**Kick-off: AC servo motor, 400 W, 60 mm frame**

Our customer builds positioning axes for a large electronics manufacturer, which reopens prices every year. They want a motor with built-in encoder that drops into their existing axes. They will take 100,000 a year at 78 euros, less 3% each following year, so the saving must lie in the design and not in later changes to the interface.

**Performance**
- 1.27 N m continuous at 3000 rpm, 3.82 N m peak, 5000 rpm top speed.
- Drive: three phases, 200 V, 2.6 A rated, 7.8 A peak.
- Rotor inertia at most 0.35 kg cm², for fast indexing.
- Incremental feedback, 160,000 counts a turn, over one serial pair with a 5 V supply.
- Shaft load 196 N radial at mid-length and 68 N axial, either way. Bearings: 20,000 h at 3000 rpm.

**Interfaces, fixed**
- Pilot 50 h7, 3 high; four 5.5 holes on a 70 circle; 60 mm square flange.
- Shaft 14 h6, 30 long, for a 5 x 5 x 20 key, with M4 end thread 15 deep.
- Two leads of about 300 mm with the drive harness's four-way and nine-way plugs. Each lead takes a 50 N pull.

**Room and mass**
- At most 145 mm behind the mounting face, inside the 60 mm square. On one side only, lead exits may reach 50 mm from the axis. M5 mounting screws must be reachable from behind.
- At most 1.8 kg.

**Environment**
- 0 to 40 °C, mounted on a metal machine face, winding within class B.
- IP65, except at the shaft exit and plugs.

We have presses, die-casting, moulding, machining, grinding, winding, painting and assembly. Suppliers cover extrusions, forgings, sintered parts, rubber, springs, magnets, bearings, electronics and cable.

## Design

**1. What the limits ask**

- Power: 1.27 N m × 314 rad/s = 399 W.
- The radial load acts 15 mm ahead of the face. With bearing centres at 9.5 and 93.8 mm behind it, the rear bearing takes 196 × 24.5 / 84.3 = 57 N and the front one 253 N.
- The thrust acts both ways, so one bearing must hold the shaft and a spring must keep it from rattling.

**2. A long, thin rotor in a 60 mm square**

I choose permanent magnets on ten poles and twelve wound teeth. The stator is 55 mm outside, with a 30.2 mm bore and a 55 mm stack. Rated torque then asks 1.27 / (π/2 × 0.0302² × 0.055) = 16 kPa of shear in the gap, which a magnet rotor can give continuously.

The peak sets the stack's length. With hot magnets and 7.8 A, 50 mm would give an estimated 3.7 N m, 0.12 short; 55 mm gives 3.7 × 55/50 = 4.07 N m, at a cost in steel, copper and magnets on every motor.

A 36 mm bore would need a stack of only 39 mm. But at equal torque the inertia of core and magnets grows with the diameter squared, and the total would reach about 0.43 kg cm². The thin rotor has about 0.32: core and shaft 0.12, magnets 0.14, the rest 0.06.

**3. Closed stator sheets, wound through the slots**

Separate tooth segments would hold more copper, but they must be joined and made round again. The price favours closed rings of 0.5 mm M400-50A that leave the die as one interlocked pack. A needle winds each tooth through a 2 mm slot opening.

Each coil has 45 turns of 0.53 mm wire. Four in series are about 24.8 m, or 1.94 ohm a phase. At 0.55 N m/A, 5000 rpm generates 0.55/√3 × 524 = 166 V with hot magnets, and an estimated 187 V at most. That is 17 V more than a 50 mm stack would give, but still below the drive's 200 V. An FR4 ring board joins the 24 coil ends, which saves hand-laid links.

**4. Ten poles without cogging**

Twelve teeth and ten poles cog 60 times a turn, every 6°. Two rows of magnets, offset by 3°, cancel that first order. One rotor sheet serves both rows: its ribs stand 1.5° off the line square to its tabs, so a stack turned over gives the offset.

At 5000 rpm the band round the magnets carries about 46 N over 11 mm², or 4 MPa. Glass tape bears several hundred MPa along its fibres, so 0.2 mm is ample and leaves a running gap of 0.4 mm.

**5. Keeping a steel stator tight in hot aluminium**

A steel housing of this section would add about 0.39 kg and break the mass limit. In aluminium, milling from solid would turn 0.88 kg of block into about 0.21 kg of housing, which the price rules out. A die-cast housing needs draft: 1° over 91 mm takes 1.6 mm from a wall of 2.5 mm. An extrusion has neither fault, and its cross shape leaves four open channels for the mounting screws.

The stack is shrunk in with 0.07 mm of interference. A housing 70 K warmer grows 0.044 mm more than the steel, while the loosest fit has only 0.037 mm. So retaining compound carries the torque when hot, and a 2 mm spring pin clocks the stack and backs up the bond.

**6. One fixed bearing, one sliding**

- **Front:** a 6202 between a lip and a screwed cap. A wave washer of 100 N presses the rear bearing forward. It exceeds the 68 N thrust, so the shaft never lifts off its seat.
- **Life:** with an outward pull the front bearing takes 168 N axially. Its equivalent load is 0.56 × 253 + 1.8 × 168 = 444 N. At a catalogue capacity of 7.65 kN that is about 28,000 h. A 6002 with 5.85 kN would last about half as long, which misses the target.
- **Rear:** a 6000. Its 26 mm outside passes the stator bore, so the balanced rotor goes in with the bearing already on. An O-ring keeps the sliding outer ring from creeping.

**7. Reading 160,000 counts**

A glass disc with 2500 lines, each divided by 64, gives the count. At the 14.5 mm track radius one count is 0.57 µm. A disc straight on the motor shaft is cheaper, but 10 µm of play in the motor bearings would then be some 18 counts.

So the encoder is a unit with two 6800 bearings of its own. One screw draws its hub onto the shaft's stub, and a flat spring coupling keeps its body from turning while it follows run-out and heat growth. The 0.3 mm gap from disc to mask is set inside the unit.

**8. Leads that seal and hold**

Grommets seal the leads, and crimped hexagon ferrules in the outlets hold them, so a pull never works on the rubber. Connectors fixed to the body would add parts and height. The power cores run unbroken through a window in the housing to the ring board. The earth core ends on bare metal of the rear shield. O-rings lie in the spigots, and stops under both outlets set the gaskets' squeeze.

**Making it at 100,000 a year**

- Housing: 6063-T6 extruded, anodised, and only then sawn, bored in one chucking and tapped. Anodised last, its film would cut it off from the earth core, as would paint on the shields' joint faces, which stay bare too; the bond is to be measured.
- Shields, cover, bearing cap, encoder body: A380 die-cast with drafted walls. Seats and joint faces are turned, or milled and bored on the encoder body.
- Stator and rotor sheets, brass balance plates, spring coupling: progressive dies.
- Shaft: C45, turned, milled, then ground between centres, hence the 60° seat at each end.
- Encoder hub: 6061-T6, turned in one chucking so that disc and journal run true together.
- Insulators and outlets: PBT-GF30 V0, moulded.
- Grommets and outlet gasket: NBR, pressed.
- Ring board and encoder board: FR4, from the electronics supplier.
- Bought: bearings, magnets, wire, disc, mask, emitter, sensor, O-rings, screws, plugs, ferrules, key.

**Assembly and service**

1. Insulate, wind, solder and impregnate the stator.
2. Press the rotor stacks on the shaft, set and band the magnets, balance. Fit both bearings, the front shield and the cap.
3. Drive the pin into the housing, heat it to 160 °C, wet the stator with retaining compound and drop it in. The bore grows about 0.18 mm, which leaves 0.11 mm of clearance.
4. Fit the power outlet and solder the cores from the open rear. Close the rear shield.
5. Guide the rotor in from the front between centres.
6. Slide on the finished encoder, tighten the hub screw, then the coupling. Store the pole offset.
7. Plug in the encoder lead; fit cover, grommet and outlet.

For service the encoder comes off whole, behind the cover.

**Check against the brief**

| Target | Verdict |
|---|---|
| 1.27 N m continuous | to be tested; estimated 1.44 N m at 2.6 A, magnets hot |
| 3.82 N m peak | to be tested; estimated 3.7 × 55/50 = 4.07 N m at 7.8 A when hot, 4.35 cold |
| 5000 rpm at 200 V | to be tested; estimated 187 V at most, unloaded. Resistance, 2.7 ohm a phase at 120 °C, adds up to √3 × 2.6 × 2.7 = 12 V at rated current; the inductance's share has to be worked out, and the coils need fewer turns if the sum passes 200 V |
| Inertia 0.35 kg cm² | met, about 0.32 |
| 160,000 counts, one pair, 5 V | open: 2500 × 64 gives the count, but the board in the model still lacks the circuit that divides by 64, the sensor's 3.3 V supply and the driver for the RS-485 pair. They must be chosen and placed before release; accuracy to be tested |
| Shaft loads, 20,000 h | met for fatigue, about 28,000 h; grease life to be tested |
| Flange, pilot, shaft, key, thread | met: 60 mm square, four 5.5 holes on 70, pilot 50 h7 x 3; shaft 14 h6 x 30, key 5 x 5 x 20, M4 15 deep |
| Leads of 300 mm with harness plugs | length met, about 300 each; the four-way and nine-way plugs are drawn at 4.2 mm pitch, and the harness's exact type must be asked of the customer |
| 145 mm behind the face | met, 135.7 |
| 60 mm square; exits within 50 mm | square met, exits missed: 60 and 42.1 at the outlets, but the encoder lead rises straight up from 37.3 and needs more than the 12.7 mm left for its bend. Its outlet must lead it forward and past one side of the power outlet, where the flat leaves 20 − 12 = 8 mm for the 5.5 mm lead; the larger moulding has to be worked out |
| M5 screws reachable | met; an 8.5 mm head clears the channel by about 0.5 mm |
| 1.8 kg | met, about 1.55: some 1.50 in the pieces and 0.05 in leads, resin and solder |
| Class B at 40 °C | to be tested; the estimated rise of 80 K leaves no margin. Class F wire and liners protect the winding but don't meet the target; if it runs hotter, the stator needs sheets of a lower-loss grade |
| IP65 | to be tested; the shaft exit is only a narrow gap |
| 50 N on each lead | to be tested |
| 78 euros, less 3% a year | not costed; served by the extruded housing, closed stator sheets and cast shields. Parts and labour must be summed against 78 euros, and 75.66 in the second year |

I have yet to draw the new encoder outlet and the encoder board's missing circuits; the model below still lacks them. They hold up the release, and so does the earth bond until it is measured, because of the risk of shock.

design.py (build123d, millimetres) builds the pieces and their assembly, and ends with product, the parts list, where each made piece names the folder of its shop programs. Its other words: bodies: what moves as one, the first standing still; joins: how the copies of a body hold; joints: a tree, each at 0 in the pose drawn; cables: drawn only; order: each copy with the way it comes from, and how far; show: about six seconds of the product at work; stands: false if it is held, hung or bolted down; mounted: what a wall, door or bench holds; beside: lies by the product; in_place: wound, tied or threaded where it sits; carries: the load of its use; yearly: how many are made in a year; spec: the ratings, loads, sizes and flows of such a product; drives: what moves each axis; tolerances: datums, sizes and fits that matter, by piece. Part 1 of 2:

FILE: design.py
"""AC servo motor, 400 W, 3000 rpm, 60 mm flange, with a keyed shaft and an optical encoder.

Round pieces are built about z, which runs from the shaft's tip toward the rear, with y toward the outlets.
Stations (..._AT) are measured from the mounting face.
"""

import math
from functools import cache

from build123d import *


# Frame
FRAME = 60  # over the flats
ARM = 40  # across each arm of the cross
ARM_CORNER = 2
CHANNEL_FLOOR = 30.3  # radius of the floor of the four bolt channels
CHANNEL_CORNER = 1.5
LENGTH = 135.7
SCREW_CIRCLE = 64
SHIELD_SCREW_ANGLE = 58
COVER_SCREW_ANGLE = 32
DRAFT = 1.5  # outside of the shields
CORE_DRAFT = 3  # pockets and bosses of the castings
RIB_WIDE, POCKET_CORNER, POCKET_ROOT = 2.2, 1.3, 0.8
LEAD_IN = 0.4

# Mounting face, frame 60: pilot 50 h7, four holes 5.5 on a circle of 70
FLANGE = 7.5
FLANGE_CORNER = 4
MOUNT_CIRCLE = 70
MOUNT_HOLE = 5.5
PILOT_D = 50
PILOT_UNDER = 0.012
PILOT_HIGH = 3
RECESS_D = 47
NOTCH_WIDE = 6.5
NOTCH_DEEP = 4.4

# Bearing cap, in the recess of the pilot
CAP_D = RECESS_D - 0.2
CAP_AT = 2.5  # face of its flange
CAP_WALL = 1.8
CAP_FLANGE = 2.5
CAP_GAP = 0.25  # behind the flange, so that the screws always draw the cap onto the bearing
CAP_PLAY = 0.08
CAP_RELIEF_DRAFT = 15
CAP_BACK = CAP_AT + CAP_FLANGE
RECESS_AT = CAP_BACK + CAP_GAP
NOSE_D = 37.6
NOSE_HOLE = 15.5
CAP_SCREW_CIRCLE = 42.4
CAP_SCREW_ANGLE = 85
CAP_SCREW_LONG = 6
CAP_TAP_DEEP = 4.5
SINK = 4

# Shaft end 14 h6, keyway 5 N9 for a key DIN 6885 5 x 5 x 20
SHAFT_D = 14
SHAFT_UNDER = 0.005
SHAFT_OUT = 30
TIP_CHAMFER = 0.8
KEY = 5
KEY_LONG = 20
KEYWAY_BAND = 0.03
KEYWAY = KEY - KEYWAY_BAND / 2
KEYWAY_DEEP = 3
KEYWAY_LONG = 22.5
END_THREAD = 4
END_THREAD_DEEP = 15
CENTRE_SEAT = 0.5  # the 60 degree seat for the grinder's centre, round each end thread

# Metric screws: clearance hole, tap drill, pitch
CLEAR = {2: 2.4, 3: 3.4}
TAP_DRILL = {2: 1.6, 3: 2.5, 4: 3.3}
PITCH = {2: 0.4, 3: 0.5, 4: 0.7}

# Spigots and their O-rings
SPIGOT_LONG = 5
SPIGOT_WALL = 2.8
SPIGOT_PLAY = 0.03
CORD = 1.5
GROOVE_DEEP = 1.2
GROOVE_WIDE = 2
GROOVE_FROM = 1.3  # from the shoulder

# Housing
HOUSING_LONG = 91
REAR_AT = FLANGE + HOUSING_LONG
FRONT_BORE = 54
STATOR_BORE = 55
SHIELD_TAP_DEEP = 8.5
WINDOW_AT = 90.3  # opening for the power cores
WINDOW = (10.4, 6.2)
TIP_ROOM = 4  # for the tips of the cover's screws
LOCK_PIN = (2, 4, 0.4)  # the key that clocks the stator as it goes in, and backs up its bonded fit: diameter, length, wall
LOCK_PIN_AT = 77  # under the outlet's gasket

# Bearings with C3 clearance, sealed and greased for life: 6202 clamped at the front, 6000 sliding at the rear (bore, outside, width)
FRONT_BEARING = (15, 35, 11)
REAR_BEARING = (10, 26, 8)
FRONT_BEARING_AT = 4
REAR_BEARING_AT = 89.8
SEAT_TIGHT = 0.005  # shaft seats k5
SEAT_LOOSE = 0.015  # the sliding outer ring, G6
CREEP_GROOVE = 1.3  # depth, for the O-ring that keeps the sliding ring from creeping
CREEP_RING_AT = REAR_BEARING_AT + REAR_BEARING[2] / 2
CLIP_GROOVE = (14.3, 1.1)
CLIP_THICK = 1
WAVE = (25.6, 19.6, 0.4, 1.5)  # outside, inside, sheet, working height
FRONT_BEARING_END = FRONT_BEARING_AT + FRONT_BEARING[2]
HUB_END = FRONT_BEARING_END + 1.3
FRONT_SHOULDER = 2.5
REAR_SHOULDER = (3.8, 0.6)  # width, height
FRONT_HUB_D = 39
FRONT_WEB = 2.5
REAR_HUB_D = 32

# Rear shield and encoder cover
REAR_PLATE = 3.8
REAR_WEB_FROM = 1
REAR_HOLE = 10.6
EARTH_RADIUS, EARTH_ANGLE = 20, 270  # on a rib that stays bare of paint
ENCODER_RECESS = 47.5
COUPLING_BOSS = 7
COUPLING_TAP_DEEP = 6.5
COVER_AT = REAR_AT + REAR_PLATE
COVER_LONG = LENGTH - COVER_AT
COVER_DRAFT = 1
COVER_END = 2.2
COVER_ROOM = 54.2
COVER_BARREL = 58  # what the reliefs at the mouth leave of the wall
RELIEF_DEEP = 5
RELIEF_RADIUS = 4.5  # round each screw head
RELIEF_DRAFT = 3
COVER_SEAT = SPIGOT_LONG + 0.5
COVER_HOLE = 3.2
LEAD_HOLE = 7.5
SIGNAL_HOLE_DEEP = 6

# Stator: 12 teeth
TEETH = 12
SHEET = 0.5
SHEETS = 110
STACK = SHEETS * SHEET
STACK_AT = 23.5
STACK_END = STACK_AT + STACK
SHRINK_FIT = 0.07
AIR_BORE = 30.2
TOOTH = 4
SHOE_TIP = 0.6
SHOE_BACK = 16.3
SLOT_OPEN = 2
SLOT_FLOOR = 24.4
SLOT_CORNER = 0.5
INTERLOCK = (1.2, 0.25)  # half-sheared dimples by which the die presses each sheet into the last: diameter, height
INTERLOCK_RADIUS = 24  # at the root of every other tooth
PEG_RADIUS, PEG_HOLE, PEG_D, PEG_LONG, PEGS = 25.4, 1.6, 1.3, 2, 6
LOCK_NOTCH = (2.2, 1.7)  # width, depth
LOCK_FUNNEL = (2.4, 4)  # in the insulator's rim, leads the notch onto the pin: width at the stack and at the mouth
LINER = 0.2
LINER_BEND = 0.4
CUFF = 2.5  # the liners stand out of the stack: 2.7 of creepage from the winding to the iron
LINER_STOP = CUFF + 0.1  # the saddles' ledges, which shut the liners in and cover their edges
COIL_FROM, COIL_TO = 16.7, 24.1
# Thickness of the winding along the tooth. It starts thin, clear of the liner's edge, and leaves a lane of 1.6 for the needle; 45 turns fill 68% of it
COIL_BUILD = ((COIL_FROM, 0.7), (COIL_FROM + 0.9, 1.7), (COIL_TO, 3.4))
WING = 1.4  # of a liner, between coil and shoe
WIRE = 0.58  # over its enamel
SADDLE, SADDLE_CORNER = 3.2, 0.5
INSULATOR_D = 53.6
INSULATOR_HIGH = 6.7
GATE_FLAT = INSULATOR_D / 2 - 0.5  # keeps the gate's vestige off the housing
CHEEK = (15.4, 16.5, 6.4, 5)  # inner flange of a coil: from, to, width, height
PIN_D, PIN_LONG, PIN_DEEP = 0.8, 8, 4.5
PIN_SEAT = PIN_D + 0.1  # with room for the epoxy
PIN_HOLE = PIN_D + 0.3
PIN_RADIUS = 25.6
PIN_ANGLE = 7.5
STANDOFF = 1.2
RING_AT = STACK_END + INSULATOR_HIGH + STANDOFF
RING = (53.6, 31, 1.6)  # outside, inside, thickness
PHASE_RADIUS = 19.7
PHASE_ANGLES = {"U": 195, "V": 170, "W": 145}
PHASE_HOLE = 1.5
WRAP = (0.25, 11)  # two turns of tape between the live pins and the housing, with a lap of 20: thickness, width
WRAP_AT = STACK_END + 0.7

# Rotor: 10 poles in two rows
POLES = 10
SKEW = 3
CORE_D = 23
CORE_BORE = 16
CORE_TIGHT = 0.04
RIB = (0.8, 0.5)
TAB = (3, 0.8)  # two, opposite each other, so that tabs and grooves are in balance
INTERLOCK_ANGLES = (20, 128, 200, 308)  # under the middle of a pole, where the yoke carries least flux
ROTOR_HOLE = INTERLOCK[0] + 0.2
MAGNET_THICK, MAGNET_EDGE, MAGNET_ARC = 3, 2.4, 31.4
ROTOR_D = CORE_D + 2 * MAGNET_THICK
BAND = 0.2
PLATE = (26, 3)  # balance plate: outside, thickness
COLLAR_D = 19
CORE_SEAT_END = STACK_END + PLATE[1] + 0.5
NECK_D = 13.5
TAIL_D = 9.8
HUB_BORE = 6
STUB_D = HUB_BORE - 0.01
STUB_LONG = 9
STUB_THREAD, STUB_THREAD_DEEP = 3, 7.5
UNDERCUT = (1, 0.2)  # at the ground shoulders: width, depth
TAB_GROOVE = (TAB[0] + 0.1, TAB[1] + 0.2, STACK_AT - 2, CORE_SEAT_END + 4)  # width, depth, from, to

# Encoder: a unit with bearings of its own, which rides on the shaft's stub and is kept from turning by a spring coupling
ENCODER_BEARING = (10, 19, 5)  # two 6800
BOND = 0.02  # play of their glued seats
SPACER = (18.9, 16.6, 1)  # between their outer rings
BOARD_AT = 120.5
BOARD = (47, 1.6)
BOARD_HOLE = 2.6  # lets the board be moved on its screws until the signals are in phase
BOARD_CENTRE = 7  # for the hub's screw
BOARD_NOTCH = 6.6  # for the driver at the coupling's screws
BOARD_SCREW_CIRCLE = 41
BOARD_SCREW_ANGLES = (45, 135, 225, 315)
BODY_TAP_DEEP = 6.4
TRACK_RADIUS = 14.5
SENSOR = (5, 1.1)
MASK = 0.4
DISC_GAP = 0.3  # to the mask
DISC = (33, 12, 0.6)
DISC_PLAY = 0.4  # on its pilot: room to centre the track
HUB_SHOULDER = (12.4, 1.7)  # diameter, length
HUB_FLANGE = (19, 1.1)
DISC_END = BOARD_AT - SENSOR[1] - MASK - DISC_GAP
DISC_AT = DISC_END - DISC[2]
LIP_AT = DISC_AT - HUB_FLANGE[1] - HUB_SHOULDER[1]  # the body's lip and the hub's shoulder both bear on the rear bearing here
ENCODER_BEARINGS_AT = (LIP_AT - 2 * ENCODER_BEARING[2] - SPACER[2], LIP_AT - ENCODER_BEARING[2])
STUB_AT = ENCODER_BEARINGS_AT[0] - 0.5
STUB_END = STUB_AT + STUB_LONG
HUB_BORE_DEEP = STUB_LONG + 0.7
BODY_AT = 112.3  # underside of its floor
BODY_D = 38.6
BODY_FLOOR = 2.2
BODY_WALL = 2
BODY_HIGH = BOARD_AT - BODY_AT
BODY_RIM = BODY_HIGH - 1.3
BODY_BOSS = 5.6
BODY_NOSE = (23, STUB_AT + 0.2 - BODY_AT)  # round the bearings: diameter at the floor, end
BODY_LIP = (16.6, 1.2)  # hole, thickness
COUPLING_AT = COVER_AT + SPIGOT_LONG
COUPLING_SHEET = 0.3
COUPLING_RING = (29, 24.4)
COUPLING_ANGLE = 20  # of the eyes on the rear shield; those on the encoder lie square to them
COUPLING_EYES = ((22.6, 6.4, 3.6), (BOARD_SCREW_CIRCLE / 2, 5, 2.2))  # on the shield and on the encoder: radius, outside, hole
COUPLING_LEAD = 37  # of each eye over the middle of its arm
COUPLING_ARM = 1.2
COUPLING_SPOKE = (4, 8)  # from, to
BODY_FOOT = COUPLING_AT + COUPLING_SHEET - BODY_AT
EMITTER = (4.7, 5)  # can: diameter, height
EMITTER_RIM = (5.4, 0.7)
EMITTER_SEAT = 4.8
EMITTER_AT = BODY_AT - EMITTER_RIM[1]
EMITTER_LEADS = (1.27, 1.4, 5, 0.5)  # half pitch, drop, reach, wire
SOCKET_Y = 8
EMITTER_SOCKET = (-1, -19.2)
SOCKET = (4, 4, 4.7)  # length beyond the contacts, width, height
SOCKET_PITCH = 1.25
PLUG_HIGH = 4.6

# Power outlet
POWER_AT = 86
POWER_FOOT = (22.5, 24)
POWER_CORNER = 0.6
POWER_HIGH = 11.1
POWER_DRAFT = 4.5
POWER_WALL = 2
POWER_NOTCH = (6.6, 3.3)  # width, depth
POWER_SCREW_Y = 7.5
POWER_CABLE = 6
LEAD_PLAY = 0.15
POWER_CABLE_Z = 4.2
GASKET, GASKET_SQUEEZED = 1.25, 1  # under both outlets
POWER_BOSS, POWER_STOP = 6.8, 5.2  # round each screw; the stop stands on the housing and sets the gasket's squeeze
COLLAR = (0.9, 2.9)  # of the gasket: wall, length
BUSH = (9.5, 3.5)  # pocket of the grommet: width, length
GROMMET_LONG = 2.4  # shorter than its pocket, which leaves the squeezed rubber room to bulge along the lead
BUSH_AT = -8.9
BUSH_RIB = 1.2
POWER_FERRULE = (7.6, 5.2)  # crimped on the jacket, it anchors the lead: over the flats, bore
FERRULE_LONG = 4
FERRULE_PLAY = 0.1
FERRULE_AT = BUSH_AT + BUSH[1] + BUSH_RIB + FERRULE_PLAY
SQUEEZE = 0.2  # of the grommets, a side, both on the lead and in the outlet
CORE = 1.4  # a power core over its insulation
STRAND = 0.8  # an encoder core
LUG = (5.6, 0.7, 9, 3)  # ring, sheet, reach, barrel
LUG_ANGLE = EARTH_ANGLE + 100
LOCK_WASHER = (6.2, 3.1, 0.8)  # DIN 127 B

# Encoder outlet
SIGNAL_AT = 127.6
SIGNAL_FOOT = (15, 19.5)
SIGNAL_HIGH = 6.7
SIGNAL_DRAFT = 3
SIGNAL_CORNER = 2
SIGNAL_NOTCH = (4.8, 2)  # width, depth
SIGNAL_SCREW = (4.9, 7)
SIGNAL_CABLE = 5.5
SIGNAL_FERRULE = (7.3, 4.8)  # over the flats, bore
SIGNAL_SLEEVE = 3  # length of the grommet in the cover's hole

# Plugs at the ends of the leads
PLUG_PITCH = 4.2
PLUG_BODY = 10
PLUG_NOSE = 9.6


def slope(degrees):
    return math.tan(math.radians(degrees))


def polar(radius, degrees):
    return radius * math.cos(math.radians(degrees)), radius * math.sin(math.radians(degrees))


def circle_of(diameter, count, start):
    return [polar(diameter / 2, start + 360 * k / count) for k in range(count)]


SHIELD_SCREWS = circle_of(SCREW_CIRCLE, 4, SHIELD_SCREW_ANGLE)
COVER_SCREWS = circle_of(SCREW_CIRCLE, 4, COVER_SCREW_ANGLE)
MOUNT_HOLES = circle_of(MOUNT_CIRCLE, 4, 45)
CAP_SCREWS = circle_of(CAP_SCREW_CIRCLE, 3, CAP_SCREW_ANGLE)
CAP_SCREW_SEATS = [Location((x, y, CAP_AT), (180, 0, 0)) for x, y in CAP_SCREWS]
ENCODER_SCREWS = circle_of(2 * COUPLING_EYES[0][0], 2, COUPLING_ANGLE)
COUPLING_SCREWS = circle_of(2 * COUPLING_EYES[1][0], 2, COUPLING_ANGLE + 90)
BOARD_SCREWS = [polar(BOARD_SCREW_CIRCLE / 2, angle) for angle in BOARD_SCREW_ANGLES]
EARTH_SCREW = polar(EARTH_RADIUS, EARTH_ANGLE)
PEG_PLACES = circle_of(2 * PEG_RADIUS, PEGS, 0)
STATOR_INTERLOCKS = circle_of(2 * INTERLOCK_RADIUS, PEGS, 180 / PEGS)
ROTOR_INTERLOCKS = [polar((CORE_D + CORE_BORE) / 4, angle) for angle in INTERLOCK_ANGLES]
ROTOR_HOLES = [(-x, y) for x, y in ROTOR_INTERLOCKS]  # they take the last dimples of the stack that is turned over
PHASE_PADS = {phase: polar(PHASE_RADIUS, angle) for phase, angle in PHASE_ANGLES.items()}
PIN_PLACES = [polar(PIN_RADIUS, 360 * k / TEETH + side * PIN_ANGLE) for k in range(TEETH) for side in (-1, 1)]
POWER_SCREWS = [(0, -POWER_SCREW_Y), (0, POWER_SCREW_Y)]
SIGNAL_SCREWS = [(-SIGNAL_SCREW[0], SIGNAL_SCREW[1]), (SIGNAL_SCREW[0], -SIGNAL_SCREW[1])]

# The encoder outlet's seat on the drafted top of the cover: x toward the rear, z up
SIGNAL_SEAT = Plane(
    origin=(0, FRAME / 2 - (SIGNAL_AT - COVER_AT) * slope(COVER_DRAFT), SIGNAL_AT - COVER_AT),
    x_dir=(0, -slope(COVER_DRAFT), 1),
    z_dir=(0, 1, slope(COVER_DRAFT)),
)


def outline(points, plane=Plane.XZ):
    """A closed outline through (u, v) or (u, v, corner radius)."""
    with BuildSketch(plane) as sketch:
        Polygon(*[point[:2] for point in points], align=None)
        for u, v, radius in (point for point in points if len(point) > 2):
            fillet(sketch.vertices().sort_by_distance((u, v, 0))[0], radius)
    return sketch.sketch


def cross_section(z=0):
    """The cross that housing, rear shield and cover share: four flats, and four channels for the mounting bolts."""
    with BuildSketch(Plane.XY.offset(z)) as sketch:
        Circle(CHANNEL_FLOOR)
        Rectangle(FRAME, FRAME, mode=Mode.INTERSECT)
        RectangleRounded(FRAME, ARM, ARM_CORNER)
        RectangleRounded(ARM, FRAME, ARM_CORNER)
        roots = [v for v in sketch.vertices() if abs(math.hypot(v.X, v.Y) - CHANNEL_FLOOR) < 0.01 and min(abs(v.X), abs(v.Y)) > ARM / 4]
        fillet(roots, CHANNEL_CORNER)
    return sketch.sketch


def spigot(bore, shoulder, way):
    """Points along a spigot with its O-ring groove, from its shoulder to its end."""
    r = (bore - SPIGOT_PLAY) / 2
    steps = [(r, 0), (r, GROOVE_FROM), (r - GROOVE_DEEP, GROOVE_FROM), (r - GROOVE_DEEP, GROOVE_FROM + GROOVE_WIDE), (r, GROOVE_FROM + GROOVE_WIDE), (r, SPIGOT_LONG - LEAD_IN), (r - LEAD_IN, SPIGOT_LONG)]
    return [(radius, shoulder + way * along) for radius, along in steps]


def drilled(diameter, depth):
    """A hole into -z that ends in the drill's point."""
    with BuildPart() as hole:
        revolve(outline([(0, 0), (diameter / 2, 0), (diameter / 2, -depth), (0, -depth - diameter / 2 * slope(20))]), Axis.Z)
    return hole.part


def tapped(size, depth):
    """A blind thread into -z, with the tap drill's hole three pitches deeper."""
    with BuildPart() as hole:
        add(drilled(TAP_DRILL[size], depth + 3 * PITCH[size]))
        Cylinder(size / 2, depth, align=(Align.CENTER, Align.CENTER, Align.MAX))
    return hole.part


def flange_plate(front, rear):
    """The square flange with its four screw notches, between two stations."""
    grow = 2 * (rear - FLANGE) * slope(DRAFT)
    with BuildPart() as plate:
        with BuildSketch(Plane.XY.offset(rear)):
            RectangleRounded(FRAME + grow, FRAME + grow, FLANGE_CORNER + grow / 2)
        extrude(amount=front - rear, taper=DRAFT)
        x, y = SHIELD_SCREWS[0]
        with BuildSketch(Plane.XY.offset(front)):
            with PolarLocations(0, 4):
                with Locations((x, y + NOTCH_WIDE / 2)):
                    SlotCenterToCenter(NOTCH_WIDE, NOTCH_WIDE - 2 * front * slope(CORE_DRAFT), rotation=90)
        extrude(amount=NOTCH_DEEP - front, taper=CORE_DRAFT, mode=Mode.SUBTRACT)
    return plate.part


def hub(diameter, end, root):
    """Points of an as-cast bearing hub, from its end to its root."""
    return [(diameter / 2, end), (diameter / 2 + abs(end - root) * slope(CORE_DRAFT), root, 0.5)]


def pockets(hub_d, bore, mouth, floor, ribs):
    """As-cast pockets between a bearing hub and a spigot, parted by ribs (angle, width)."""
    inner, outer = hub_d / 2 + 1, bore / 2 - SPIGOT_WALL
    lean = abs(floor - mouth) * slope(CORE_DRAFT)
    with BuildPart() as room:
        revolve(outline([(inner, mouth), (outer, mouth), (outer - lean, floor), (inner + lean, floor)]), Axis.Z)
        for angle, wide in ribs:
            rib = outline([(-wide / 2, mouth), (wide / 2, mouth), (wide / 2 + lean, floor), (-wide / 2 - lean, floor)], Plane.YZ.rotated((0, 0, angle)))
            extrude(rib, bore, dir=(*polar(1, angle), 0), mode=Mode.SUBTRACT)
        fillet([edge for edge in room.edges() if edge.bounding_box().size.Z > 1 and abs(edge.center().Y) > 0.01], POCKET_CORNER)
        fillet(room.edges().filter_by_position(Axis.Z, floor - 0.01, floor + 0.01), POCKET_ROOT)
    return room.part


def front_pockets():
    """Every other rib takes a screw of the bearing cap."""
    ribs = [(CAP_SCREW_ANGLE + 60 * k, RIB_WIDE if k % 2 else 2 + RIB_WIDE) for k in range(6)]
    return pockets(FRONT_HUB_D, FRONT_BORE, FLANGE + SPIGOT_LONG, RECESS_AT + FRONT_WEB, ribs)


def front_bore():
    """Points of the turned recess and bearing seat, from the rim of the pilot to the end of the hub."""
    seat, lip = FRONT_BEARING[1] / 2, FRONT_BEARING[1] / 2 - FRONT_SHOULDER
    return [(RECESS_D / 2, -PILOT_HIGH), (RECESS_D / 2, RECESS_AT), (seat + LEAD_IN, RECESS_AT), (seat, RECESS_AT + LEAD_IN), (seat, FRONT_BEARING_END), (lip, FRONT_BEARING_END), (lip, HUB_END)]


def make_front_shield():
    pilot = (PILOT_D - PILOT_UNDER) / 2
    with BuildPart() as shield:
        add(flange_plate(0, FLANGE))
        Cylinder(PILOT_D / 2 - 0.5, 4 * FLANGE, mode=Mode.SUBTRACT)
        revolve(outline([
            *front_bore(), *hub(FRONT_HUB_D, HUB_END, FLANGE + SPIGOT_LONG), *spigot(FRONT_BORE, FLANGE, 1)[::-1],
            (pilot, 0), (pilot, LEAD_IN - PILOT_HIGH), (pilot - LEAD_IN, -PILOT_HIGH)]), Axis.Z)
        add(front_pockets(), mode=Mode.SUBTRACT)
        with Locations(*MOUNT_HOLES):
            Hole(MOUNT_HOLE / 2)
        with Locations(*SHIELD_SCREWS):
            Hole(CLEAR[3] / 2)
        with Locations(*[Location((x, y, RECESS_AT), (180, 0, 0)) for x, y in CAP_SCREWS]):
            add(tapped(2, CAP_TAP_DEEP), mode=Mode.SUBTRACT)
    return shield.part


def cap_face(back=CAP_BACK):
    """Points of the bearing cap as cast: over its nose and flange to the rim."""
    lean = slope(CORE_DRAFT)
    return [(NOSE_D / 2, 0, 1.2), (NOSE_D / 2 + CAP_AT * lean, CAP_AT, 0.5), (CAP_D / 2 - CAP_FLANGE * lean, CAP_AT), (CAP_D / 2 + (back - CAP_BACK) * lean, back)]


def cap_relief():
    """Points of the as-cast room for the circlip and the inner ring."""
    edge = FRONT_BEARING[1] / 2 - FRONT_SHOULDER
    return [(edge, FRONT_BEARING_AT), (edge - (FRONT_BEARING_AT - CAP_WALL) * slope(CAP_RELIEF_DRAFT), CAP_WALL, 0.5)]


def make_bearing_cap():  # it is centred on the bearing's outer ring, and clamps it to the shield's lip with 1500 N (screws at 0.2 N m)
    register = (FRONT_BEARING[1] + CAP_PLAY) / 2
    with BuildPart() as cap:
        revolve(outline([
            (NOSE_HOLE / 2, 0), *cap_face(), (register + 0.2, CAP_BACK), (register, CAP_BACK - 0.2), (register, FRONT_BEARING_AT),
            *cap_relief(), (NOSE_HOLE / 2, CAP_WALL)]), Axis.Z)
        with Locations(*CAP_SCREW_SEATS):
            CounterSinkHole(CLEAR[2] / 2, SINK / 2, counter_sink_angle=90)
    return cap.part


def make_housing():
    shoulder = STACK_AT - FLANGE
    with BuildPart() as housing:
        extrude(cross_section(), HOUSING_LONG)
        revolve(outline([
            (0, 0), (FRONT_BORE / 2 + LEAD_IN, 0), (FRONT_BORE / 2, LEAD_IN), (FRONT_BORE / 2, shoulder), (STATOR_BORE / 2, shoulder),
            (STATOR_BORE / 2, HOUSING_LONG - LEAD_IN), (STATOR_BORE / 2 + LEAD_IN, HOUSING_LONG), (0, HOUSING_LONG)]), Axis.Z, mode=Mode.SUBTRACT)
        with Locations(*[Location((x, y, 0), (180, 0, 0)) for x, y in SHIELD_SCREWS], *[(x, y, HOUSING_LONG) for x, y in SHIELD_SCREWS]):
            add(tapped(3, SHIELD_TAP_DEEP), mode=Mode.SUBTRACT)
        with Locations(*[(x, y, HOUSING_LONG) for x, y in COVER_SCREWS]):
            add(drilled(CLEAR[3], TIP_ROOM), mode=Mode.SUBTRACT)
        with BuildSketch(Plane.XZ.offset(-FRAME / 2)):
            with Locations((0, WINDOW_AT - FLANGE)):
                SlotOverall(*WINDOW)
            with Locations(*[(y, POWER_AT - FLANGE) for _, y in POWER_SCREWS]):
                Circle(3 / 2)
            with Locations((0, LOCK_PIN_AT - FLANGE)):
                Circle(LOCK_PIN[0] / 2)
        extrude(amount=FRAME / 4, mode=Mode.SUBTRACT)
    return housing.part


def rear_pockets():
    """The wide ribs take the encoder's screws and the earth screw."""
    ribs = [(COUPLING_ANGLE, 3 + RIB_WIDE), (COUPLING_ANGLE + 180, 3 + RIB_WIDE), (EARTH_ANGLE, 4.5 + RIB_WIDE), *[(angle, RIB_WIDE) for angle in (80, 140, 325)]]
    return pockets(REAR_HUB_D, STATOR_BORE, -SPIGOT_LONG, REAR_WEB_FROM, ribs)


def encoder_recess():
    """The as-cast room inside the cover's spigot, with two bosses for the encoder's coupling."""
    with BuildPart() as recess:
        with BuildSketch(Plane.XY.offset(REAR_PLATE)) as floor:
            Circle(ENCODER_RECESS / 2)
            with Locations(*ENCODER_SCREWS):
                Circle(COUPLING_BOSS / 2, mode=Mode.SUBTRACT)
            fillet([v for v in floor.vertices() if abs(math.hypot(v.X, v.Y) - ENCODER_RECESS / 2) < 0.01 and abs(v.Y) > 0.01], POCKET_CORNER)
        extrude(amount=SPIGOT_LONG + 1, taper=-CORE_DRAFT)
        fillet(recess.faces().sort_by(Axis.Z)[0].edges(), POCKET_ROOT)
    return recess.part


def make_rear_shield():
    seat, hub_end = (REAR_BEARING[1] + SEAT_LOOSE) / 2, REAR_BEARING_AT - REAR_AT
    floor, top, (land, step) = hub_end + REAR_BEARING[2] + WAVE[3], REAR_PLATE + SPIGOT_LONG, REAR_SHOULDER
    with BuildPart() as shield:
        extrude(cross_section(), REAR_PLATE, taper=DRAFT)
        Cylinder(STATOR_BORE / 2 - 2, 4 * REAR_PLATE, mode=Mode.SUBTRACT)
        revolve(outline([
            (REAR_HOLE / 2, top), (REAR_HOLE / 2, floor + step), (seat - land, floor + step), (seat - land, floor), (seat, floor), (seat, hub_end + LEAD_IN), (seat + LEAD_IN, hub_end),
            *hub(REAR_HUB_D, hub_end, -SPIGOT_LONG), *spigot(STATOR_BORE, 0, -1)[::-1], *spigot(STATOR_BORE, REAR_PLATE, 1)]), Axis.Z)
        add(rear_pockets(), mode=Mode.SUBTRACT)
        add(encoder_recess(), mode=Mode.SUBTRACT)
        with Locations((0, 0, CREEP_RING_AT - REAR_AT)):
            Cylinder(seat + CREEP_GROOVE, GROOVE_WIDE, mode=Mode.SUBTRACT)
        with Locations(*[(x, y, top) for x, y in ENCODER_SCREWS]):
            add(tapped(3, COUPLING_TAP_DEEP), mode=Mode.SUBTRACT)
        with Locations(*SHIELD_SCREWS):
            Hole(CLEAR[3] / 2)
        with Locations(*COVER_SCREWS, EARTH_SCREW):
            Hole(3 / 2)
    return shield.part


def cover_reliefs(barrel=0):
    """Four reliefs that take an ear away round a screw's head, from z = 0 up; they spare a barrel of that diameter."""
    high, (x, y) = RELIEF_DEEP + 1, COVER_SCREWS[0]
    radius = RELIEF_RADIUS + high * slope(RELIEF_DRAFT)
    with BuildPart() as reliefs:
        with BuildSketch(Plane.XY.offset(high)):
            with PolarLocations(0, 4):
                with Locations((x + radius / 2, y + radius / 2)):
                    RectangleRounded(3 * radius, 3 * radius, radius)
        extrude(amount=-high, taper=RELIEF_DRAFT)
        if barrel:
            Cone(barrel / 2, barrel / 2 - high * slope(DRAFT), high, align=(Align.CENTER, Align.CENTER, Align.MIN), mode=Mode.SUBTRACT)
    return reliefs.part


def mouth_reliefs():
    return Location((0, 0, RELIEF_DEEP), (180, 0, 0)) * cover_reliefs(COVER_BARREL)


def cover_shell(front=0):
    """The cover as cast, from its parting to its closed end."""
    lean, room = slope(2.5), COVER_LONG - COVER_END
    with BuildPart() as shell:
        extrude(cross_section(front), COVER_LONG - front, taper=COVER_DRAFT)
        fillet(shell.faces().sort_by(Axis.Z)[-1].edges(), 0.6)
        add(mouth_reliefs(), mode=Mode.SUBTRACT)
        with Locations((0, 0, COVER_LONG - RELIEF_DEEP)):
            add(cover_reliefs(), mode=Mode.SUBTRACT)
        revolve(outline([(0, front), (COVER_ROOM / 2 - front * lean, front), (COVER_ROOM / 2 - room * lean, room, 2), (0, room)]), Axis.Z, mode=Mode.SUBTRACT)
        with Locations(*[(x, y, RELIEF_DEEP) for x, y in circle_of(SCREW_CIRCLE - 2, 4, SHIELD_SCREW_ANGLE)]):  # the ears are cored
            Cone(1.9, 1.3, 12, align=(Align.CENTER, Align.CENTER, Align.MIN), mode=Mode.SUBTRACT)
    return shell.part


def make_encoder_cover():
    with BuildPart() as cover:
        add(cover_shell())
        revolve(outline([(0, 0), (STATOR_BORE / 2 + LEAD_IN, 0), (STATOR_BORE / 2, LEAD_IN), (STATOR_BORE / 2, COVER_SEAT), (0, COVER_SEAT)]), Axis.Z, mode=Mode.SUBTRACT)
        with Locations(*COVER_SCREWS):
            Hole(COVER_HOLE / 2)
        with Locations(SIGNAL_SEAT):
            Cylinder(LEAD_HOLE / 2, 2 * SIGNAL_HOLE_DEEP, mode=Mode.SUBTRACT)
            with Locations(*SIGNAL_SCREWS):
                Cylinder(2 / 2, 2 * SIGNAL_HOLE_DEEP, mode=Mode.SUBTRACT)
    return cover.part


def lead_way():
    """The power lead's way through the outlet's block: a slot for the jacket, and a pocket that holds the ferrule against pull, push and twist."""
    half, slot, end = POWER_FERRULE[0] / 2 + FERRULE_PLAY, POWER_CABLE / 2 + LEAD_PLAY, FERRULE_AT + FERRULE_LONG + FERRULE_PLAY
    ridge = POWER_CABLE_Z + half / math.cos(math.radians(30))
    with BuildPart() as way:
        with BuildSketch():
            with Locations((FERRULE_AT - FERRULE_PLAY, 0)):
                Rectangle(2 * FERRULE_LONG, 2 * (half + FERRULE_PLAY), align=(Align.MIN, Align.CENTER))
        extrude(amount=ridge + 1, taper=0.7)
        extrude(outline([(-ridge / slope(30), 0), (ridge / slope(30), 0), (0, ridge)], Plane.YZ), POWER_FOOT[0], both=True, mode=Mode.INTERSECT)
        with Locations((end, 0, POWER_CABLE_Z + slot + FERRULE_PLAY)):
            Box(BUSH_RIB, 4 * half, ridge, align=(Align.MIN, Align.CENTER, Align.MIN), mode=Mode.SUBTRACT)
        with BuildSketch(Plane.YZ.offset(BUSH_AT + 1)):
            with BuildLine():
                crown = CenterArc((0, POWER_CABLE_Z), slot, 0, 180)
                Polyline(crown @ 1, (-slot - FERRULE_PLAY, 0), (slot + FERRULE_PLAY, 0), crown @ 0)
            make_face()
        extrude(amount=BUSH[1] + BUSH_RIB, dir=(1, 0, 0))
    return way.part


def power_room():
    """The hollow of the power outlet, round its two screw bosses and the block that shuts the grommet and the ferrule in."""
    long, wide = (size - 2 * POWER_WALL for size in POWER_FOOT)
    low, high = POWER_HIGH - POWER_NOTCH[1] - POWER_WALL + 0.2, POWER_HIGH - POWER_WALL
    side, back, end = BUSH[0] / 2, BUSH_AT + BUSH[1], FERRULE_AT + FERRULE_LONG + FERRULE_PLAY + BUSH_RIB / 2
    half = [(back, side), (-long, side), (-long, side + BUSH_RIB), (end, side + BUSH_RIB)]
    with BuildPart() as room:
        with BuildSketch():
            RectangleRounded(long, wide, 1)
        extrude(amount=high, taper=3)
        extrude(outline([*[(u, -v) for u, v in half], *half[::-1]], Plane.XY), high + 1, dir=(0, 0, 1), taper=-1, mode=Mode.SUBTRACT)
        for _, y in POWER_SCREWS:
            with BuildSketch(Plane.XY.offset(-1)):
                with Locations((0, y + math.copysign(3, y))):
                    SlotCenterToCenter(6, POWER_BOSS, rotation=90)
            extrude(amount=high + 2, taper=-1, mode=Mode.SUBTRACT)
            with BuildSketch(Plane.XY.offset(low)):
                with Locations((0, y + math.copysign(3, y))):
                    SlotCenterToCenter(6, POWER_NOTCH[0] + 2.8, rotation=90)
            extrude(amount=high - low + 1, taper=-2, mode=Mode.SUBTRACT)
        add(lead_way())
    return room.part


def make_power_outlet():
    with BuildPart() as outlet:
        with BuildSketch():
            Rectangle(*POWER_FOOT)
        extrude(amount=POWER_HIGH, taper=POWER_DRAFT)
        fillet(outlet.edges().group_by(Axis.Z)[1], POWER_CORNER)
        fillet(outlet.faces().sort_by(Axis.Z)[-1].edges(), 0.4)
        for _, y in POWER_SCREWS:
            with BuildSketch(Plane.XY.offset(POWER_HIGH - POWER_NOTCH[1])):
                with Locations((0, y + math.copysign(3, y))):
                    SlotCenterToCenter(6, POWER_NOTCH[0] - 0.2, rotation=90)
            extrude(amount=POWER_NOTCH[1] + 1, taper=-3, mode=Mode.SUBTRACT)
        add(power_room(), mode=Mode.SUBTRACT)
        with Locations(*POWER_SCREWS):
            Cone(POWER_STOP / 2 - 0.05, POWER_STOP / 2, GASKET_SQUEEZED, align=(Align.CENTER, Align.CENTER, Align.MAX))
            Hole(CLEAR[3] / 2)
        with Locations(Location((-POWER_FOOT[0] / 2, 0, POWER_CABLE_Z), (0, 90, 0))):
            Cylinder(POWER_CABLE / 2 + LEAD_PLAY, 8, mode=Mode.SUBTRACT)
    return outlet.part


def signal_room():
    """The encoder outlet's hexagon, which holds the ferrule against pull and twist, and pockets that keep its walls even."""
    with BuildPart() as room:
        with BuildSketch():
            RegularPolygon(SIGNAL_FERRULE[0] / 2 + 1.5 * FERRULE_PLAY, 6, major_radius=False)
        extrude(amount=FERRULE_LONG, taper=1)
        with BuildSketch():
            with Locations(*[(-0.4 * x, y) for x, y in SIGNAL_SCREWS]):
                SlotOverall(7, 2.2)
            with GridLocations(2 * SIGNAL_SCREW[0] + 0.4, SIGNAL_SCREW[1] - 1.4, 2, 2):
                Circle(0.9)
        extrude(amount=SIGNAL_HIGH - POWER_WALL, taper=1.5)
        fillet(room.edges().group_by(Axis.Z)[-1], 0.5)
    return room.part


def signal_corners():
    """The two corners of the encoder outlet that take its screws."""
    wide = SIGNAL_NOTCH[0]
    with BuildSketch() as sketch:
        with Locations(*[(x + math.copysign(wide / 2, x), y + math.copysign(wide / 2, y)) for x, y in SIGNAL_SCREWS]):
            RectangleRounded(2 * wide - 0.4, 2 * wide - 0.4, wide / 2 - 0.2)
    return sketch.sketch


def make_encoder_outlet():
    with BuildPart() as outlet:
        with BuildSketch():
            RectangleRounded(*SIGNAL_FOOT, SIGNAL_CORNER)
        extrude(amount=SIGNAL_HIGH, taper=SIGNAL_DRAFT)
        fillet(outlet.faces().sort_by(Axis.Z)[-1].edges(), 1)
        with BuildSketch(Plane.XY.offset(SIGNAL_HIGH - SIGNAL_NOTCH[1])):
            add(signal_corners())
        extrude(amount=SIGNAL_NOTCH[1] + 1, taper=-3, mode=Mode.SUBTRACT)
        with BuildSketch():  # stops that stand on the cover and set the lip's squeeze
            RectangleRounded(*SIGNAL_FOOT, SIGNAL_CORNER)
            add(signal_corners(), mode=Mode.INTERSECT)
        extrude(amount=-GASKET_SQUEEZED, taper=SIGNAL_DRAFT)
        add(signal_room(), mode=Mode.SUBTRACT)
        Hole(SIGNAL_CABLE / 2 + LEAD_PLAY)
        with Locations(*SIGNAL_SCREWS):
            Hole(CLEAR[2] / 2)
    return outlet.part


def shaft_profile():
    """Points along the shaft, from its tip to its rear end."""
    end, front, rear = (SHAFT_D - SHAFT_UNDER) / 2, (FRONT_BEARING[0] + SEAT_TIGHT) / 2, (REAR_BEARING[0] + SEAT_TIGHT) / 2
    core, plate_at = (CORE_BORE + CORE_TIGHT) / 2, STACK_AT - PLATE[1]
    seat_end = REAR_BEARING_AT + REAR_BEARING[2] + 0.2
    return [
        (end - TIP_CHAMFER, -SHAFT_OUT), (end, TIP_CHAMFER - SHAFT_OUT), (end, 0), (front - 0.3, 0), (front, 0.8), (front, FRONT_BEARING_END),
        (COLLAR_D / 2, FRONT_BEARING_END), (COLLAR_D / 2, plate_at), (core, plate_at), (core, CORE_SEAT_END), (NECK_D / 2, CORE_SEAT_END + 2.5), (NECK_D / 2, REAR_BEARING_AT),
        (rear, REAR_BEARING_AT), (rear, seat_end), (TAIL_D / 2, seat_end + 0.4), (TAIL_D / 2, STUB_AT), (STUB_D / 2, STUB_AT), (STUB_D / 2, STUB_END - LEAD_IN), (STUB_D / 2 - LEAD_IN, STUB_END)]


def shaft_grooves():
    """Diameter, start and width of the circlip's groove and of the undercuts."""
    wide, deep = UNDERCUT
    return [
        (CLIP_GROOVE[0], FRONT_BEARING_AT - CLIP_GROOVE[1], CLIP_GROOVE[1]), (FRONT_BEARING[0] - 2 * deep, FRONT_BEARING_END - wide, wide),
        (REAR_BEARING[0] - 2 * deep, REAR_BEARING_AT, wide), (HUB_BORE - 2 * deep, STUB_AT, wide)]


def make_shaft():
    with BuildPart() as shaft:
        revolve(outline([(0, -SHAFT_OUT), *shaft_profile(), (0, STUB_END)]), Axis.Z)
        for diameter, start, wide in shaft_grooves():
            with Locations((0, 0, start)):
                add(ring(COLLAR_D, diameter, wide), mode=Mode.SUBTRACT)
        for end, size, deep in ((Location((0, 0, -SHAFT_OUT), (180, 0, 0)), END_THREAD, END_THREAD_DEEP), (Location((0, 0, STUB_END)), STUB_THREAD, STUB_THREAD_DEEP)):
            mouth = size / 2 + CENTRE_SEAT
            with Locations(end):
                add(tapped(size, deep), mode=Mode.SUBTRACT)
                Cone(0, mouth, mouth / slope(30), align=(Align.CENTER, Align.CENTER, Align.MAX), mode=Mode.SUBTRACT)
        with BuildSketch(Plane.XZ.offset(SHAFT_D / 2 - KEYWAY_DEEP)):
            with Locations((0, -SHAFT_OUT)):
                SlotOverall(2 * KEYWAY_LONG, KEYWAY, rotation=90)
        extrude(amount=KEY, mode=Mode.SUBTRACT)
        wide, deep, start, end = TAB_GROOVE
        for angle in (0, 180):  # for the tabs of the rotor sheets
            with BuildSketch(Plane.XZ.rotated((0, 0, angle)).offset(CORE_BORE / 2 - deep)):
                with Locations((0, (start + end) / 2)):
                    SlotOverall(end - start, wide, rotation=90)
            extrude(amount=KEY, mode=Mode.SUBTRACT)
    return shaft.part


def slot_outline():
    """One winding slot, between the tooth along x and the next."""
    half = 180 / TEETH
    mouth = math.sqrt((AIR_BORE / 2) ** 2 - (SLOT_OPEN / 2) ** 2)

    def on_middle(along):
        return tuple(Vector(along, -SLOT_OPEN / 2).rotate(Axis.Z, half))[:2]

    side = [on_middle(mouth - 1), (*on_middle(mouth + SHOE_TIP), 0.3), (SHOE_BACK, TOOTH / 2, SLOT_CORNER), (SLOT_FLOOR, TOOTH / 2, SLOT_CORNER)]
    return [*side, (SLOT_FLOOR, SLOT_FLOOR * slope(half), SLOT_CORNER), *[across_slot(point) for point in side[::-1]]]


def across_slot(point):
    """A point mirrored about the middle of the first slot."""
    x, y, *radius = point
    return (*polar(math.hypot(x, y), 360 / TEETH - math.degrees(math.atan2(y, x))), *radius)


def stator_outside():
    """The notch for the lock pin lies behind a tooth, where the yoke carries least flux."""
    with BuildSketch() as sketch:
        Circle((STATOR_BORE + SHRINK_FIT) / 2)
        with Locations((0, STATOR_BORE / 2)):
            RectangleRounded(LOCK_NOTCH[0], 2 * LOCK_NOTCH[1], SLOT_CORNER, mode=Mode.SUBTRACT)
    return sketch.sketch


def interlock(face_at):
    """A dimple's peg on that face, or its pit in it."""
    with BuildPart() as dimple:
        with Locations((0, 0, face_at)):
            Cylinder(INTERLOCK[0] / 2, INTERLOCK[1], align=(Align.CENTER, Align.CENTER, Align.MIN))
    return dimple.part


def make_stator_lamination():
    with BuildPart() as sheet:
        with BuildSketch():
            add(stator_outside())
            Circle(AIR_BORE / 2, mode=Mode.SUBTRACT)
            with PolarLocations(0, TEETH):
                add(outline(slot_outline(), Plane.XY), mode=Mode.SUBTRACT)
            with Locations(*PEG_PLACES):
                Circle(PEG_HOLE / 2, mode=Mode.SUBTRACT)
        extrude(amount=SHEET)
        with Locations(*STATOR_INTERLOCKS):
            add(interlock(SHEET))
            add(interlock(0), mode=Mode.SUBTRACT)
    return sheet.part


def make_end_insulator():  # parted at the ledges
    start, end, wide, high = CHEEK
    rise, lean, up = INSULATOR_HIGH - LINER_STOP, slope(0.7), (Align.CENTER, Align.CENTER, Align.MIN)
    with BuildPart() as insulator:
        revolve(outline([(0, 0), (INSULATOR_D / 2, 0), (INSULATOR_D / 2, LINER_STOP), (INSULATOR_D / 2 - rise * lean, INSULATOR_HIGH), (0, INSULATOR_HIGH)]), Axis.Z)
        for amount, taper in ((-LINER_STOP, 0), (rise, -0.7)):
            with BuildSketch(Plane.XY.offset(LINER_STOP)):
                RegularPolygon(SLOT_FLOOR, TEETH, major_radius=False, rotation=180 / TEETH)
            extrude(amount=amount, taper=taper, mode=Mode.SUBTRACT)
            split(bisect_by=Plane(origin=(GATE_FLAT, 0, LINER_STOP), z_dir=(1, 0, -slope(taper))), keep=Keep.BOTTOM)
        # Behind every other tooth a funnel for the lock pin, and room for the last sheet's dimple
        with BuildPart(mode=Mode.PRIVATE) as funnel:
            for z, across, back in ((0, LOCK_FUNNEL[0], 0), (LINER_STOP, LOCK_FUNNEL[0], 0), (INSULATOR_HIGH, LOCK_FUNNEL[1], rise * lean)):
                with BuildSketch(Plane.XY.offset(z)):
                    with Locations((STATOR_BORE / 2 - LOCK_NOTCH[1] - 0.1 - back, 0)):
                        Rectangle(LOCK_PIN[1], across, align=(Align.MIN, Align.CENTER))
            loft(ruled=True)
        with PolarLocations(0, PEGS, 180 / PEGS):
            add(funnel.part, mode=Mode.SUBTRACT)
        # On each tooth a saddle for the end turns, with a ledge over each liner, and a cheek that keeps the turns out of the bore
        with BuildPart(mode=Mode.PRIVATE) as tooth:
            side = [(TOOTH / 2, 0), (TOOTH / 2, LINER_STOP), (TOOTH / 2 + LINER, LINER_STOP), (TOOTH / 2 + LINER, SADDLE, SADDLE_CORNER)]
            extrude(outline([*side, *[(-y, *rest) for y, *rest in side[::-1]]], Plane.YZ.offset(end - 0.5)), SLOT_FLOOR + 1 - end, dir=(1, 0, 0))
            for amount, taper in ((-LINER_STOP, 0), (high - LINER_STOP, 1)):
                with BuildSketch(Plane.XY.offset(LINER_STOP)):
                    with Locations(((start + end) / 2, 0)):
                        Rectangle(end - start, wide)
                extrude(amount=amount, taper=taper)
        with PolarLocations(0, TEETH):
            add(tooth.part)
        with Locations(*STATOR_INTERLOCKS):
            Cylinder(INTERLOCK[0] / 2 + 0.2, 2 * INTERLOCK[1], align=up, mode=Mode.SUBTRACT)
        with Locations(*PEG_PLACES):
            Cone(PEG_D / 2 - 0.1, PEG_D / 2, PEG_LONG, align=(Align.CENTER, Align.CENTER, Align.MAX))
        with Locations(*[(x, y, INSULATOR_HIGH) for x, y in PEG_PLACES]):  # rests for the ring board
            Cone(0.75, 0.65, STANDOFF, align=up)
        with Locations(*[(x, y, INSULATOR_HIGH) for x, y in PIN_PLACES]):
            Cylinder(PIN_SEAT / 2, PIN_DEEP, align=(Align.CENTER, Align.CENTER, Align.MAX), mode=Mode.SUBTRACT)
    return insulator.part


def make_slot_liner():  # its wings lie between the coils and the teeth's shoes
    def face(inset, radius):
        wing = COIL_FROM - LINER + inset
        side = [(wing, TOOTH / 2 + LINER + WING), (wing, TOOTH / 2 + inset, radius), (SLOT_FLOOR - inset, TOOTH / 2 + inset, radius)]
        return [*side, (SLOT_FLOOR - inset, (SLOT_FLOOR - inset) * slope(180 / TEETH), radius), *[across_slot(point) for point in side[::-1]]]

    with BuildPart() as liner:
        extrude(outline([*face(0, LINER_BEND + LINER), *face(LINER, LINER_BEND)[::-1]], Plane.XY), STACK + 2 * CUFF, dir=(0, 0, 1))
    return liner.part


def make_coil():  # round the tooth along x, with both tails wrapped round their pins
    wide, long, corner = TOOTH + 2 * LINER, STACK + 2 * SADDLE, SADDLE_CORNER
    root, level = long / 2 + 1.5, STACK / 2 + INSULATOR_HIGH + STANDOFF / 2
    with BuildPart() as coil:
        for x, build in COIL_BUILD:
            with BuildSketch(Plane.YZ.offset(x)):
                RectangleRounded(wide + 2 * build, long + 2 * build, corner + build)
        loft(ruled=True)
        with BuildSketch(Plane.YZ):
            RectangleRounded(wide, long, corner)
        extrude(amount=SLOT_FLOOR, mode=Mode.SUBTRACT)
        fillet([edge for face in coil.faces().filter_by(Axis.X) for edge in face.inner_wires().edges()], LINER_BEND)
        for x, y in PIN_PLACES[:2]:
            with BuildLine():
                FilletPolyline((COIL_TO - 1, y, root), (COIL_TO - 1, y, level), (x - PIN_D / 2 - WIRE / 2, y, level), radius=WIRE * 1.5)
            with BuildSketch(Plane.XY.offset(root)):
                with Locations((COIL_TO - 1, y)):
                    Circle(WIRE / 2)
            sweep()
            with Locations((x, y, level)):
                Cylinder(PIN_D / 2 + WIRE, WIRE + 0.2)
                Cylinder(PIN_D / 2, STANDOFF, mode=Mode.SUBTRACT)
    return coil.part


def make_coil_pin():
    with BuildPart() as pin:
        Cylinder(PIN_D / 2, PIN_LONG, align=(Align.CENTER, Align.CENTER, Align.MIN))
        chamfer(pin.edges().filter_by(GeomType.CIRCLE), 0.2)
    return pin.part


def make_ring_board():
    with BuildPart() as board:
        with BuildSketch():
            Circle(RING[0] / 2)
            Circle(RING[1] / 2, mode=Mode.SUBTRACT)
            with Locations(*PIN_PLACES):
                Circle(PIN_HOLE / 2, mode=Mode.SUBTRACT)
            with Locations(*PHASE_PADS.values()):
                Circle(PHASE_HOLE / 2, mode=Mode.SUBTRACT)
        extrude(amount=RING[2])
    return board.part


def make_insulating_wrap():
    return ring(INSULATOR_D + 2 * WRAP[0], INSULATOR_D, WRAP[1])


def make_lock_pin():  # ISO 8752 2 x 4
    size, long, wall = LOCK_PIN
    with BuildPart() as pin:
        add(ring(size + 0.04, size - 2 * wall, long))
        chamfer(pin.edges().filter_by(GeomType.CIRCLE).group_by(SortBy.RADIUS)[-1], 0.2)
        Box(size, 0.2, long, align=(Align.MIN, Align.CENTER, Align.MIN), mode=Mode.SUBTRACT)
    return pin.part


def rib_angles():
    """The ribs stand half the skew off the line square to the tabs, so that a stack turned over is offset by the whole."""
    return [SKEW / 2 + 360 * k / POLES for k in range(POLES)]


def rotor_outside():
    with BuildSketch() as sketch:
        Circle(CORE_D / 2)
        with PolarLocations(CORE_D / 2, POLES, SKEW / 2):
            RectangleRounded(2 * RIB[1], RIB[0], 0.25)
    return sketch.sketch


def rotor_inside():
    with BuildSketch() as sketch:
        Circle(CORE_BORE / 2)
        with Locations((0, -CORE_BORE / 2), (0, CORE_BORE / 2)):
            RectangleRounded(TAB[0], 2 * TAB[1], 0.25, mode=Mode.SUBTRACT)
    return sketch.sketch


def make_rotor_lamination():
    with BuildPart() as sheet:
        with BuildSketch():
            add(rotor_outside())
            add(rotor_inside(), mode=Mode.SUBTRACT)
            with Locations(*ROTOR_HOLES):
                Circle(ROTOR_HOLE / 2, mode=Mode.SUBTRACT)
        extrude(amount=SHEET)
        with Locations(*ROTOR_INTERLOCKS):
            add(interlock(SHEET))
            add(interlock(0), mode=Mode.SUBTRACT)
    return sheet.part

def make_magnet():  # thick at the middle and thin at the edges, against cogging
    seat, half = CORE_D / 2, MAGNET_ARC / 2
    with BuildPart() as magnet:
        with BuildSketch():
            with BuildLine():
                inner = ThreePointArc(polar(seat, -half), (seat, 0), polar(seat, half))
                outer = ThreePointArc(polar(seat + MAGNET_EDGE, -half), (seat + MAGNET_THICK, 0), polar(seat + MAGNET_EDGE, half))
                Line(inner @ 0, outer @ 0)
                Line(inner @ 1, outer @ 1)
            make_face()
        extrude(amount=STACK / 2 - 0.2, dir=(0, 0, 1))
    return magnet.part


def ring(outside, inside, high):
    with BuildPart() as part:
        with BuildSketch():
            Circle(outside / 2)
            Circle(inside / 2, mode=Mode.SUBTRACT)
        extrude(amount=high)
    return part.part


def make_magnet_band():
    return ring(ROTOR_D + 2 * BAND, ROTOR_D, STACK - 0.2)


def make_balance_plate():  # the balancing machine drills its face: a hole of 2.5 x 2.5 takes out 1.1 g mm, and a row of seven 6 g mm
    with BuildPart() as plate:
        add(ring(PLATE[0], CORE_BORE, PLATE[1]))
        chamfer(plate.faces().sort_by(Axis.Z)[0].inner_wires().edges(), 0.3)
    return plate.part


def make_inner_ring(bearing):
    bore, outside, wide = bearing
    return ring(bore + 0.32 * (outside - bore), bore, wide)


def make_outer_ring(bearing):  # with its balls and both seals
    bore, outside, wide = bearing
    inner, land, outer = bore / 2 + 0.16 * (outside - bore) + 0.25, outside / 2 - 0.135 * (outside - bore), outside / 2
    with BuildPart() as part:
        revolve(outline([(inner, 0.3), (land, 0.3), (land, 0), (outer, 0, wide / 20), (outer, wide, wide / 20), (land, wide), (land, wide - 0.3), (inner, wide - 0.3)]), Axis.Z)
    return part.part


def make_bearing_spacer():
    return ring(*SPACER)


def make_circlip():  # DIN 471 15 x 1
    inner, back, lug, lug_wide, gap, eye = CLIP_GROOVE[0] / 2, 2.2, 3.6, 3.4, 3.3, 1.7
    across = (gap + lug_wide) / 2
    down = math.sqrt((inner + lug - eye) ** 2 - across**2)
    with BuildPart() as clip:
        with BuildSketch() as flat:
            with Locations((0, 0.2 * back)):
                Circle(inner + 0.8 * back)
            with Locations((-across, -0.6 * inner), (across, -0.6 * inner)):
                Rectangle(lug_wide, inner + lug, align=(Align.CENTER, Align.MAX))
            Circle(inner + lug, mode=Mode.INTERSECT)
            Circle(inner, mode=Mode.SUBTRACT)
            Rectangle(gap, inner + 2 * lug, align=(Align.CENTER, Align.MAX), mode=Mode.SUBTRACT)
            fillet(flat.vertices(), 0.15 * back)
            with Locations((-across, -down), (across, -down)):
                Circle(eye / 2, mode=Mode.SUBTRACT)
        extrude(amount=CLIP_THICK)
    return clip.part


def make_wave_washer():  # 2.6 high when free; its 100 N outweigh the rated thrust of 68 N
    outside, inside, sheet, high = WAVE
    wave = (high - sheet) / 2

    def rim(diameter):
        return Edge.make_spline([(*polar(diameter / 2, a), wave + wave * math.cos(math.radians(3 * a))) for a in range(0, 360, 10)], periodic=True)

    with BuildPart() as washer:
        extrude(Face.make_surface_from_curves(rim(inside), rim(outside)), amount=sheet, dir=(0, 0, 1))
    return washer.part


def make_o_ring(bore):  # as it lies in the groove of a spigot for that bore
    with BuildPart() as seal:
        Torus((bore - SPIGOT_PLAY) / 2 - GROOVE_DEEP + CORD / 2, CORD / 2)
    return seal.part


def make_creep_ring():  # as it lies in its groove round the rear bearing
    with BuildPart() as seal:
        Torus((REAR_BEARING[1] + SEAT_LOOSE) / 2 + CREEP_GROOVE - CORD / 2, CORD / 2)
    return seal.part


def body_shell(top):
    """The encoder body as cast, before its bore: a cup round the disc, a nose for the bearings, four bosses for the board and two feet."""
    outer, inner, lean, (nose, end) = BODY_D / 2, BODY_D / 2 - BODY_WALL, slope(2), BODY_NOSE
    lip, up = LIP_AT - BODY_AT + BODY_LIP[1], (Align.CENTER, Align.CENTER, Align.MIN)
    with BuildPart() as shell:
        revolve(outline([
            (0, end), (nose / 2 + end * slope(DRAFT), end), (nose / 2, 0, 0.3), (outer, 0), (outer - BODY_RIM * slope(DRAFT), BODY_RIM), (inner + BODY_RIM * lean, BODY_RIM),
            (inner, BODY_FLOOR, 0.3), (nose / 2 - 0.2, BODY_FLOOR, 0.5), (nose / 2 - 0.4, lip), (0, lip)]), Axis.Z)
        with Locations(*BOARD_SCREWS):
            Cone(BODY_BOSS / 2, BODY_BOSS / 2 - top * lean, top, align=up)
        with Locations(*COUPLING_SCREWS):
            Cone(BODY_BOSS / 2, BODY_BOSS / 2 - BODY_RIM * lean, BODY_RIM, align=up)
            Cone(BODY_BOSS / 2 + BODY_FOOT * lean, BODY_BOSS / 2, -BODY_FOOT, align=(Align.CENTER, Align.CENTER, Align.MAX))
    return shell.part


def body_bore():
    """Points of the encoder's bearing seat, from its mouth to its lip."""
    seat, end, lip = (ENCODER_BEARING[1] + BOND) / 2, BODY_NOSE[1], LIP_AT - BODY_AT
    return [(seat + 0.3, end), (seat, end + 0.3), (seat, lip), (BODY_LIP[0] / 2, lip)]


def make_encoder_body():
    with BuildPart() as body:
        add(body_shell(BODY_HIGH))
        revolve(outline([(0, BODY_NOSE[1]), *body_bore(), (BODY_LIP[0] / 2, BODY_HIGH), (0, BODY_HIGH)]), Axis.Z, mode=Mode.SUBTRACT)
        with Locations(*[(x, y, BODY_HIGH) for x, y in BOARD_SCREWS]):
            Hole(2 / 2)
        with Locations(*[Location((x, y, BODY_FOOT), (180, 0, 0)) for x, y in COUPLING_SCREWS]):
            add(tapped(2, BODY_TAP_DEEP), mode=Mode.SUBTRACT)
        with Locations((0, -TRACK_RADIUS)):
            Hole(EMITTER_SEAT / 2)
    return body.part


def coupling_outline():
    """A stiff ring with two pairs of parallel arms. Each pair gives way across its length, and both along the axis; neither lets the ring turn."""
    start, end = COUPLING_SPOKE
    with BuildSketch() as sketch:
        Circle(COUPLING_RING[0] / 2)
        for k, (radius, eye, _) in enumerate(COUPLING_EYES):
            x, y = polar(radius, COUPLING_LEAD)
            with PolarLocations(0, 2, COUPLING_ANGLE - COUPLING_LEAD + 90 * k):
                Polygon((0, -end), (x + COUPLING_ARM / 2, -end), (x + COUPLING_ARM / 2, y), (x - COUPLING_ARM / 2, y), (x - COUPLING_ARM / 2, -start), (0, -start), align=None)
                with Locations((x, y)):
                    Circle(eye / 2)
        fillet(sketch.vertices(), 0.5)
    return sketch.sketch


def make_encoder_coupling():  # it takes up the shaft's run-out and float, and keeps the motor's heat from the encoder
    with BuildPart() as coupling:
        with BuildSketch():
            add(coupling_outline())
            Circle(COUPLING_RING[1] / 2, mode=Mode.SUBTRACT)
            for places, (_, _, hole) in zip((ENCODER_SCREWS, COUPLING_SCREWS), COUPLING_EYES):
                with Locations(*places):
                    Circle(hole / 2, mode=Mode.SUBTRACT)
        extrude(amount=COUPLING_SHEET)
    return coupling.part


def hub_profile():
    """Points along the outside of the encoder hub, from its front end."""
    journal, shoulder, flange, pilot = (ENCODER_BEARING[0] - BOND) / 2, HUB_SHOULDER[0] / 2, HUB_FLANGE[0] / 2, (DISC[1] - DISC_PLAY) / 2
    lip, seat, end = LIP_AT - STUB_AT, DISC_AT - STUB_AT, DISC_END - STUB_AT
    return [(journal - 0.3, 0), (journal, 0.3), (journal, lip), (shoulder, lip), (shoulder, seat - HUB_FLANGE[1]), (flange, seat - HUB_FLANGE[1]), (flange, seat), (pilot, seat), (pilot, end - 0.2), (pilot - 0.2, end)]


def make_encoder_hub():  # its screw draws it onto the shaft's shoulder, where it holds 0.9 N m against the 0.1 that the disc asks
    bore = [(CLEAR[STUB_THREAD] / 2, DISC_END - STUB_AT), (CLEAR[STUB_THREAD] / 2, HUB_BORE_DEEP), (HUB_BORE / 2, HUB_BORE_DEEP), (HUB_BORE / 2, 0.3), (HUB_BORE / 2 + 0.3, 0)]
    with BuildPart() as hub:
        revolve(outline([*hub_profile(), *bore]), Axis.Z)
    return hub.part


def make_code_disc():
    return ring(*DISC)
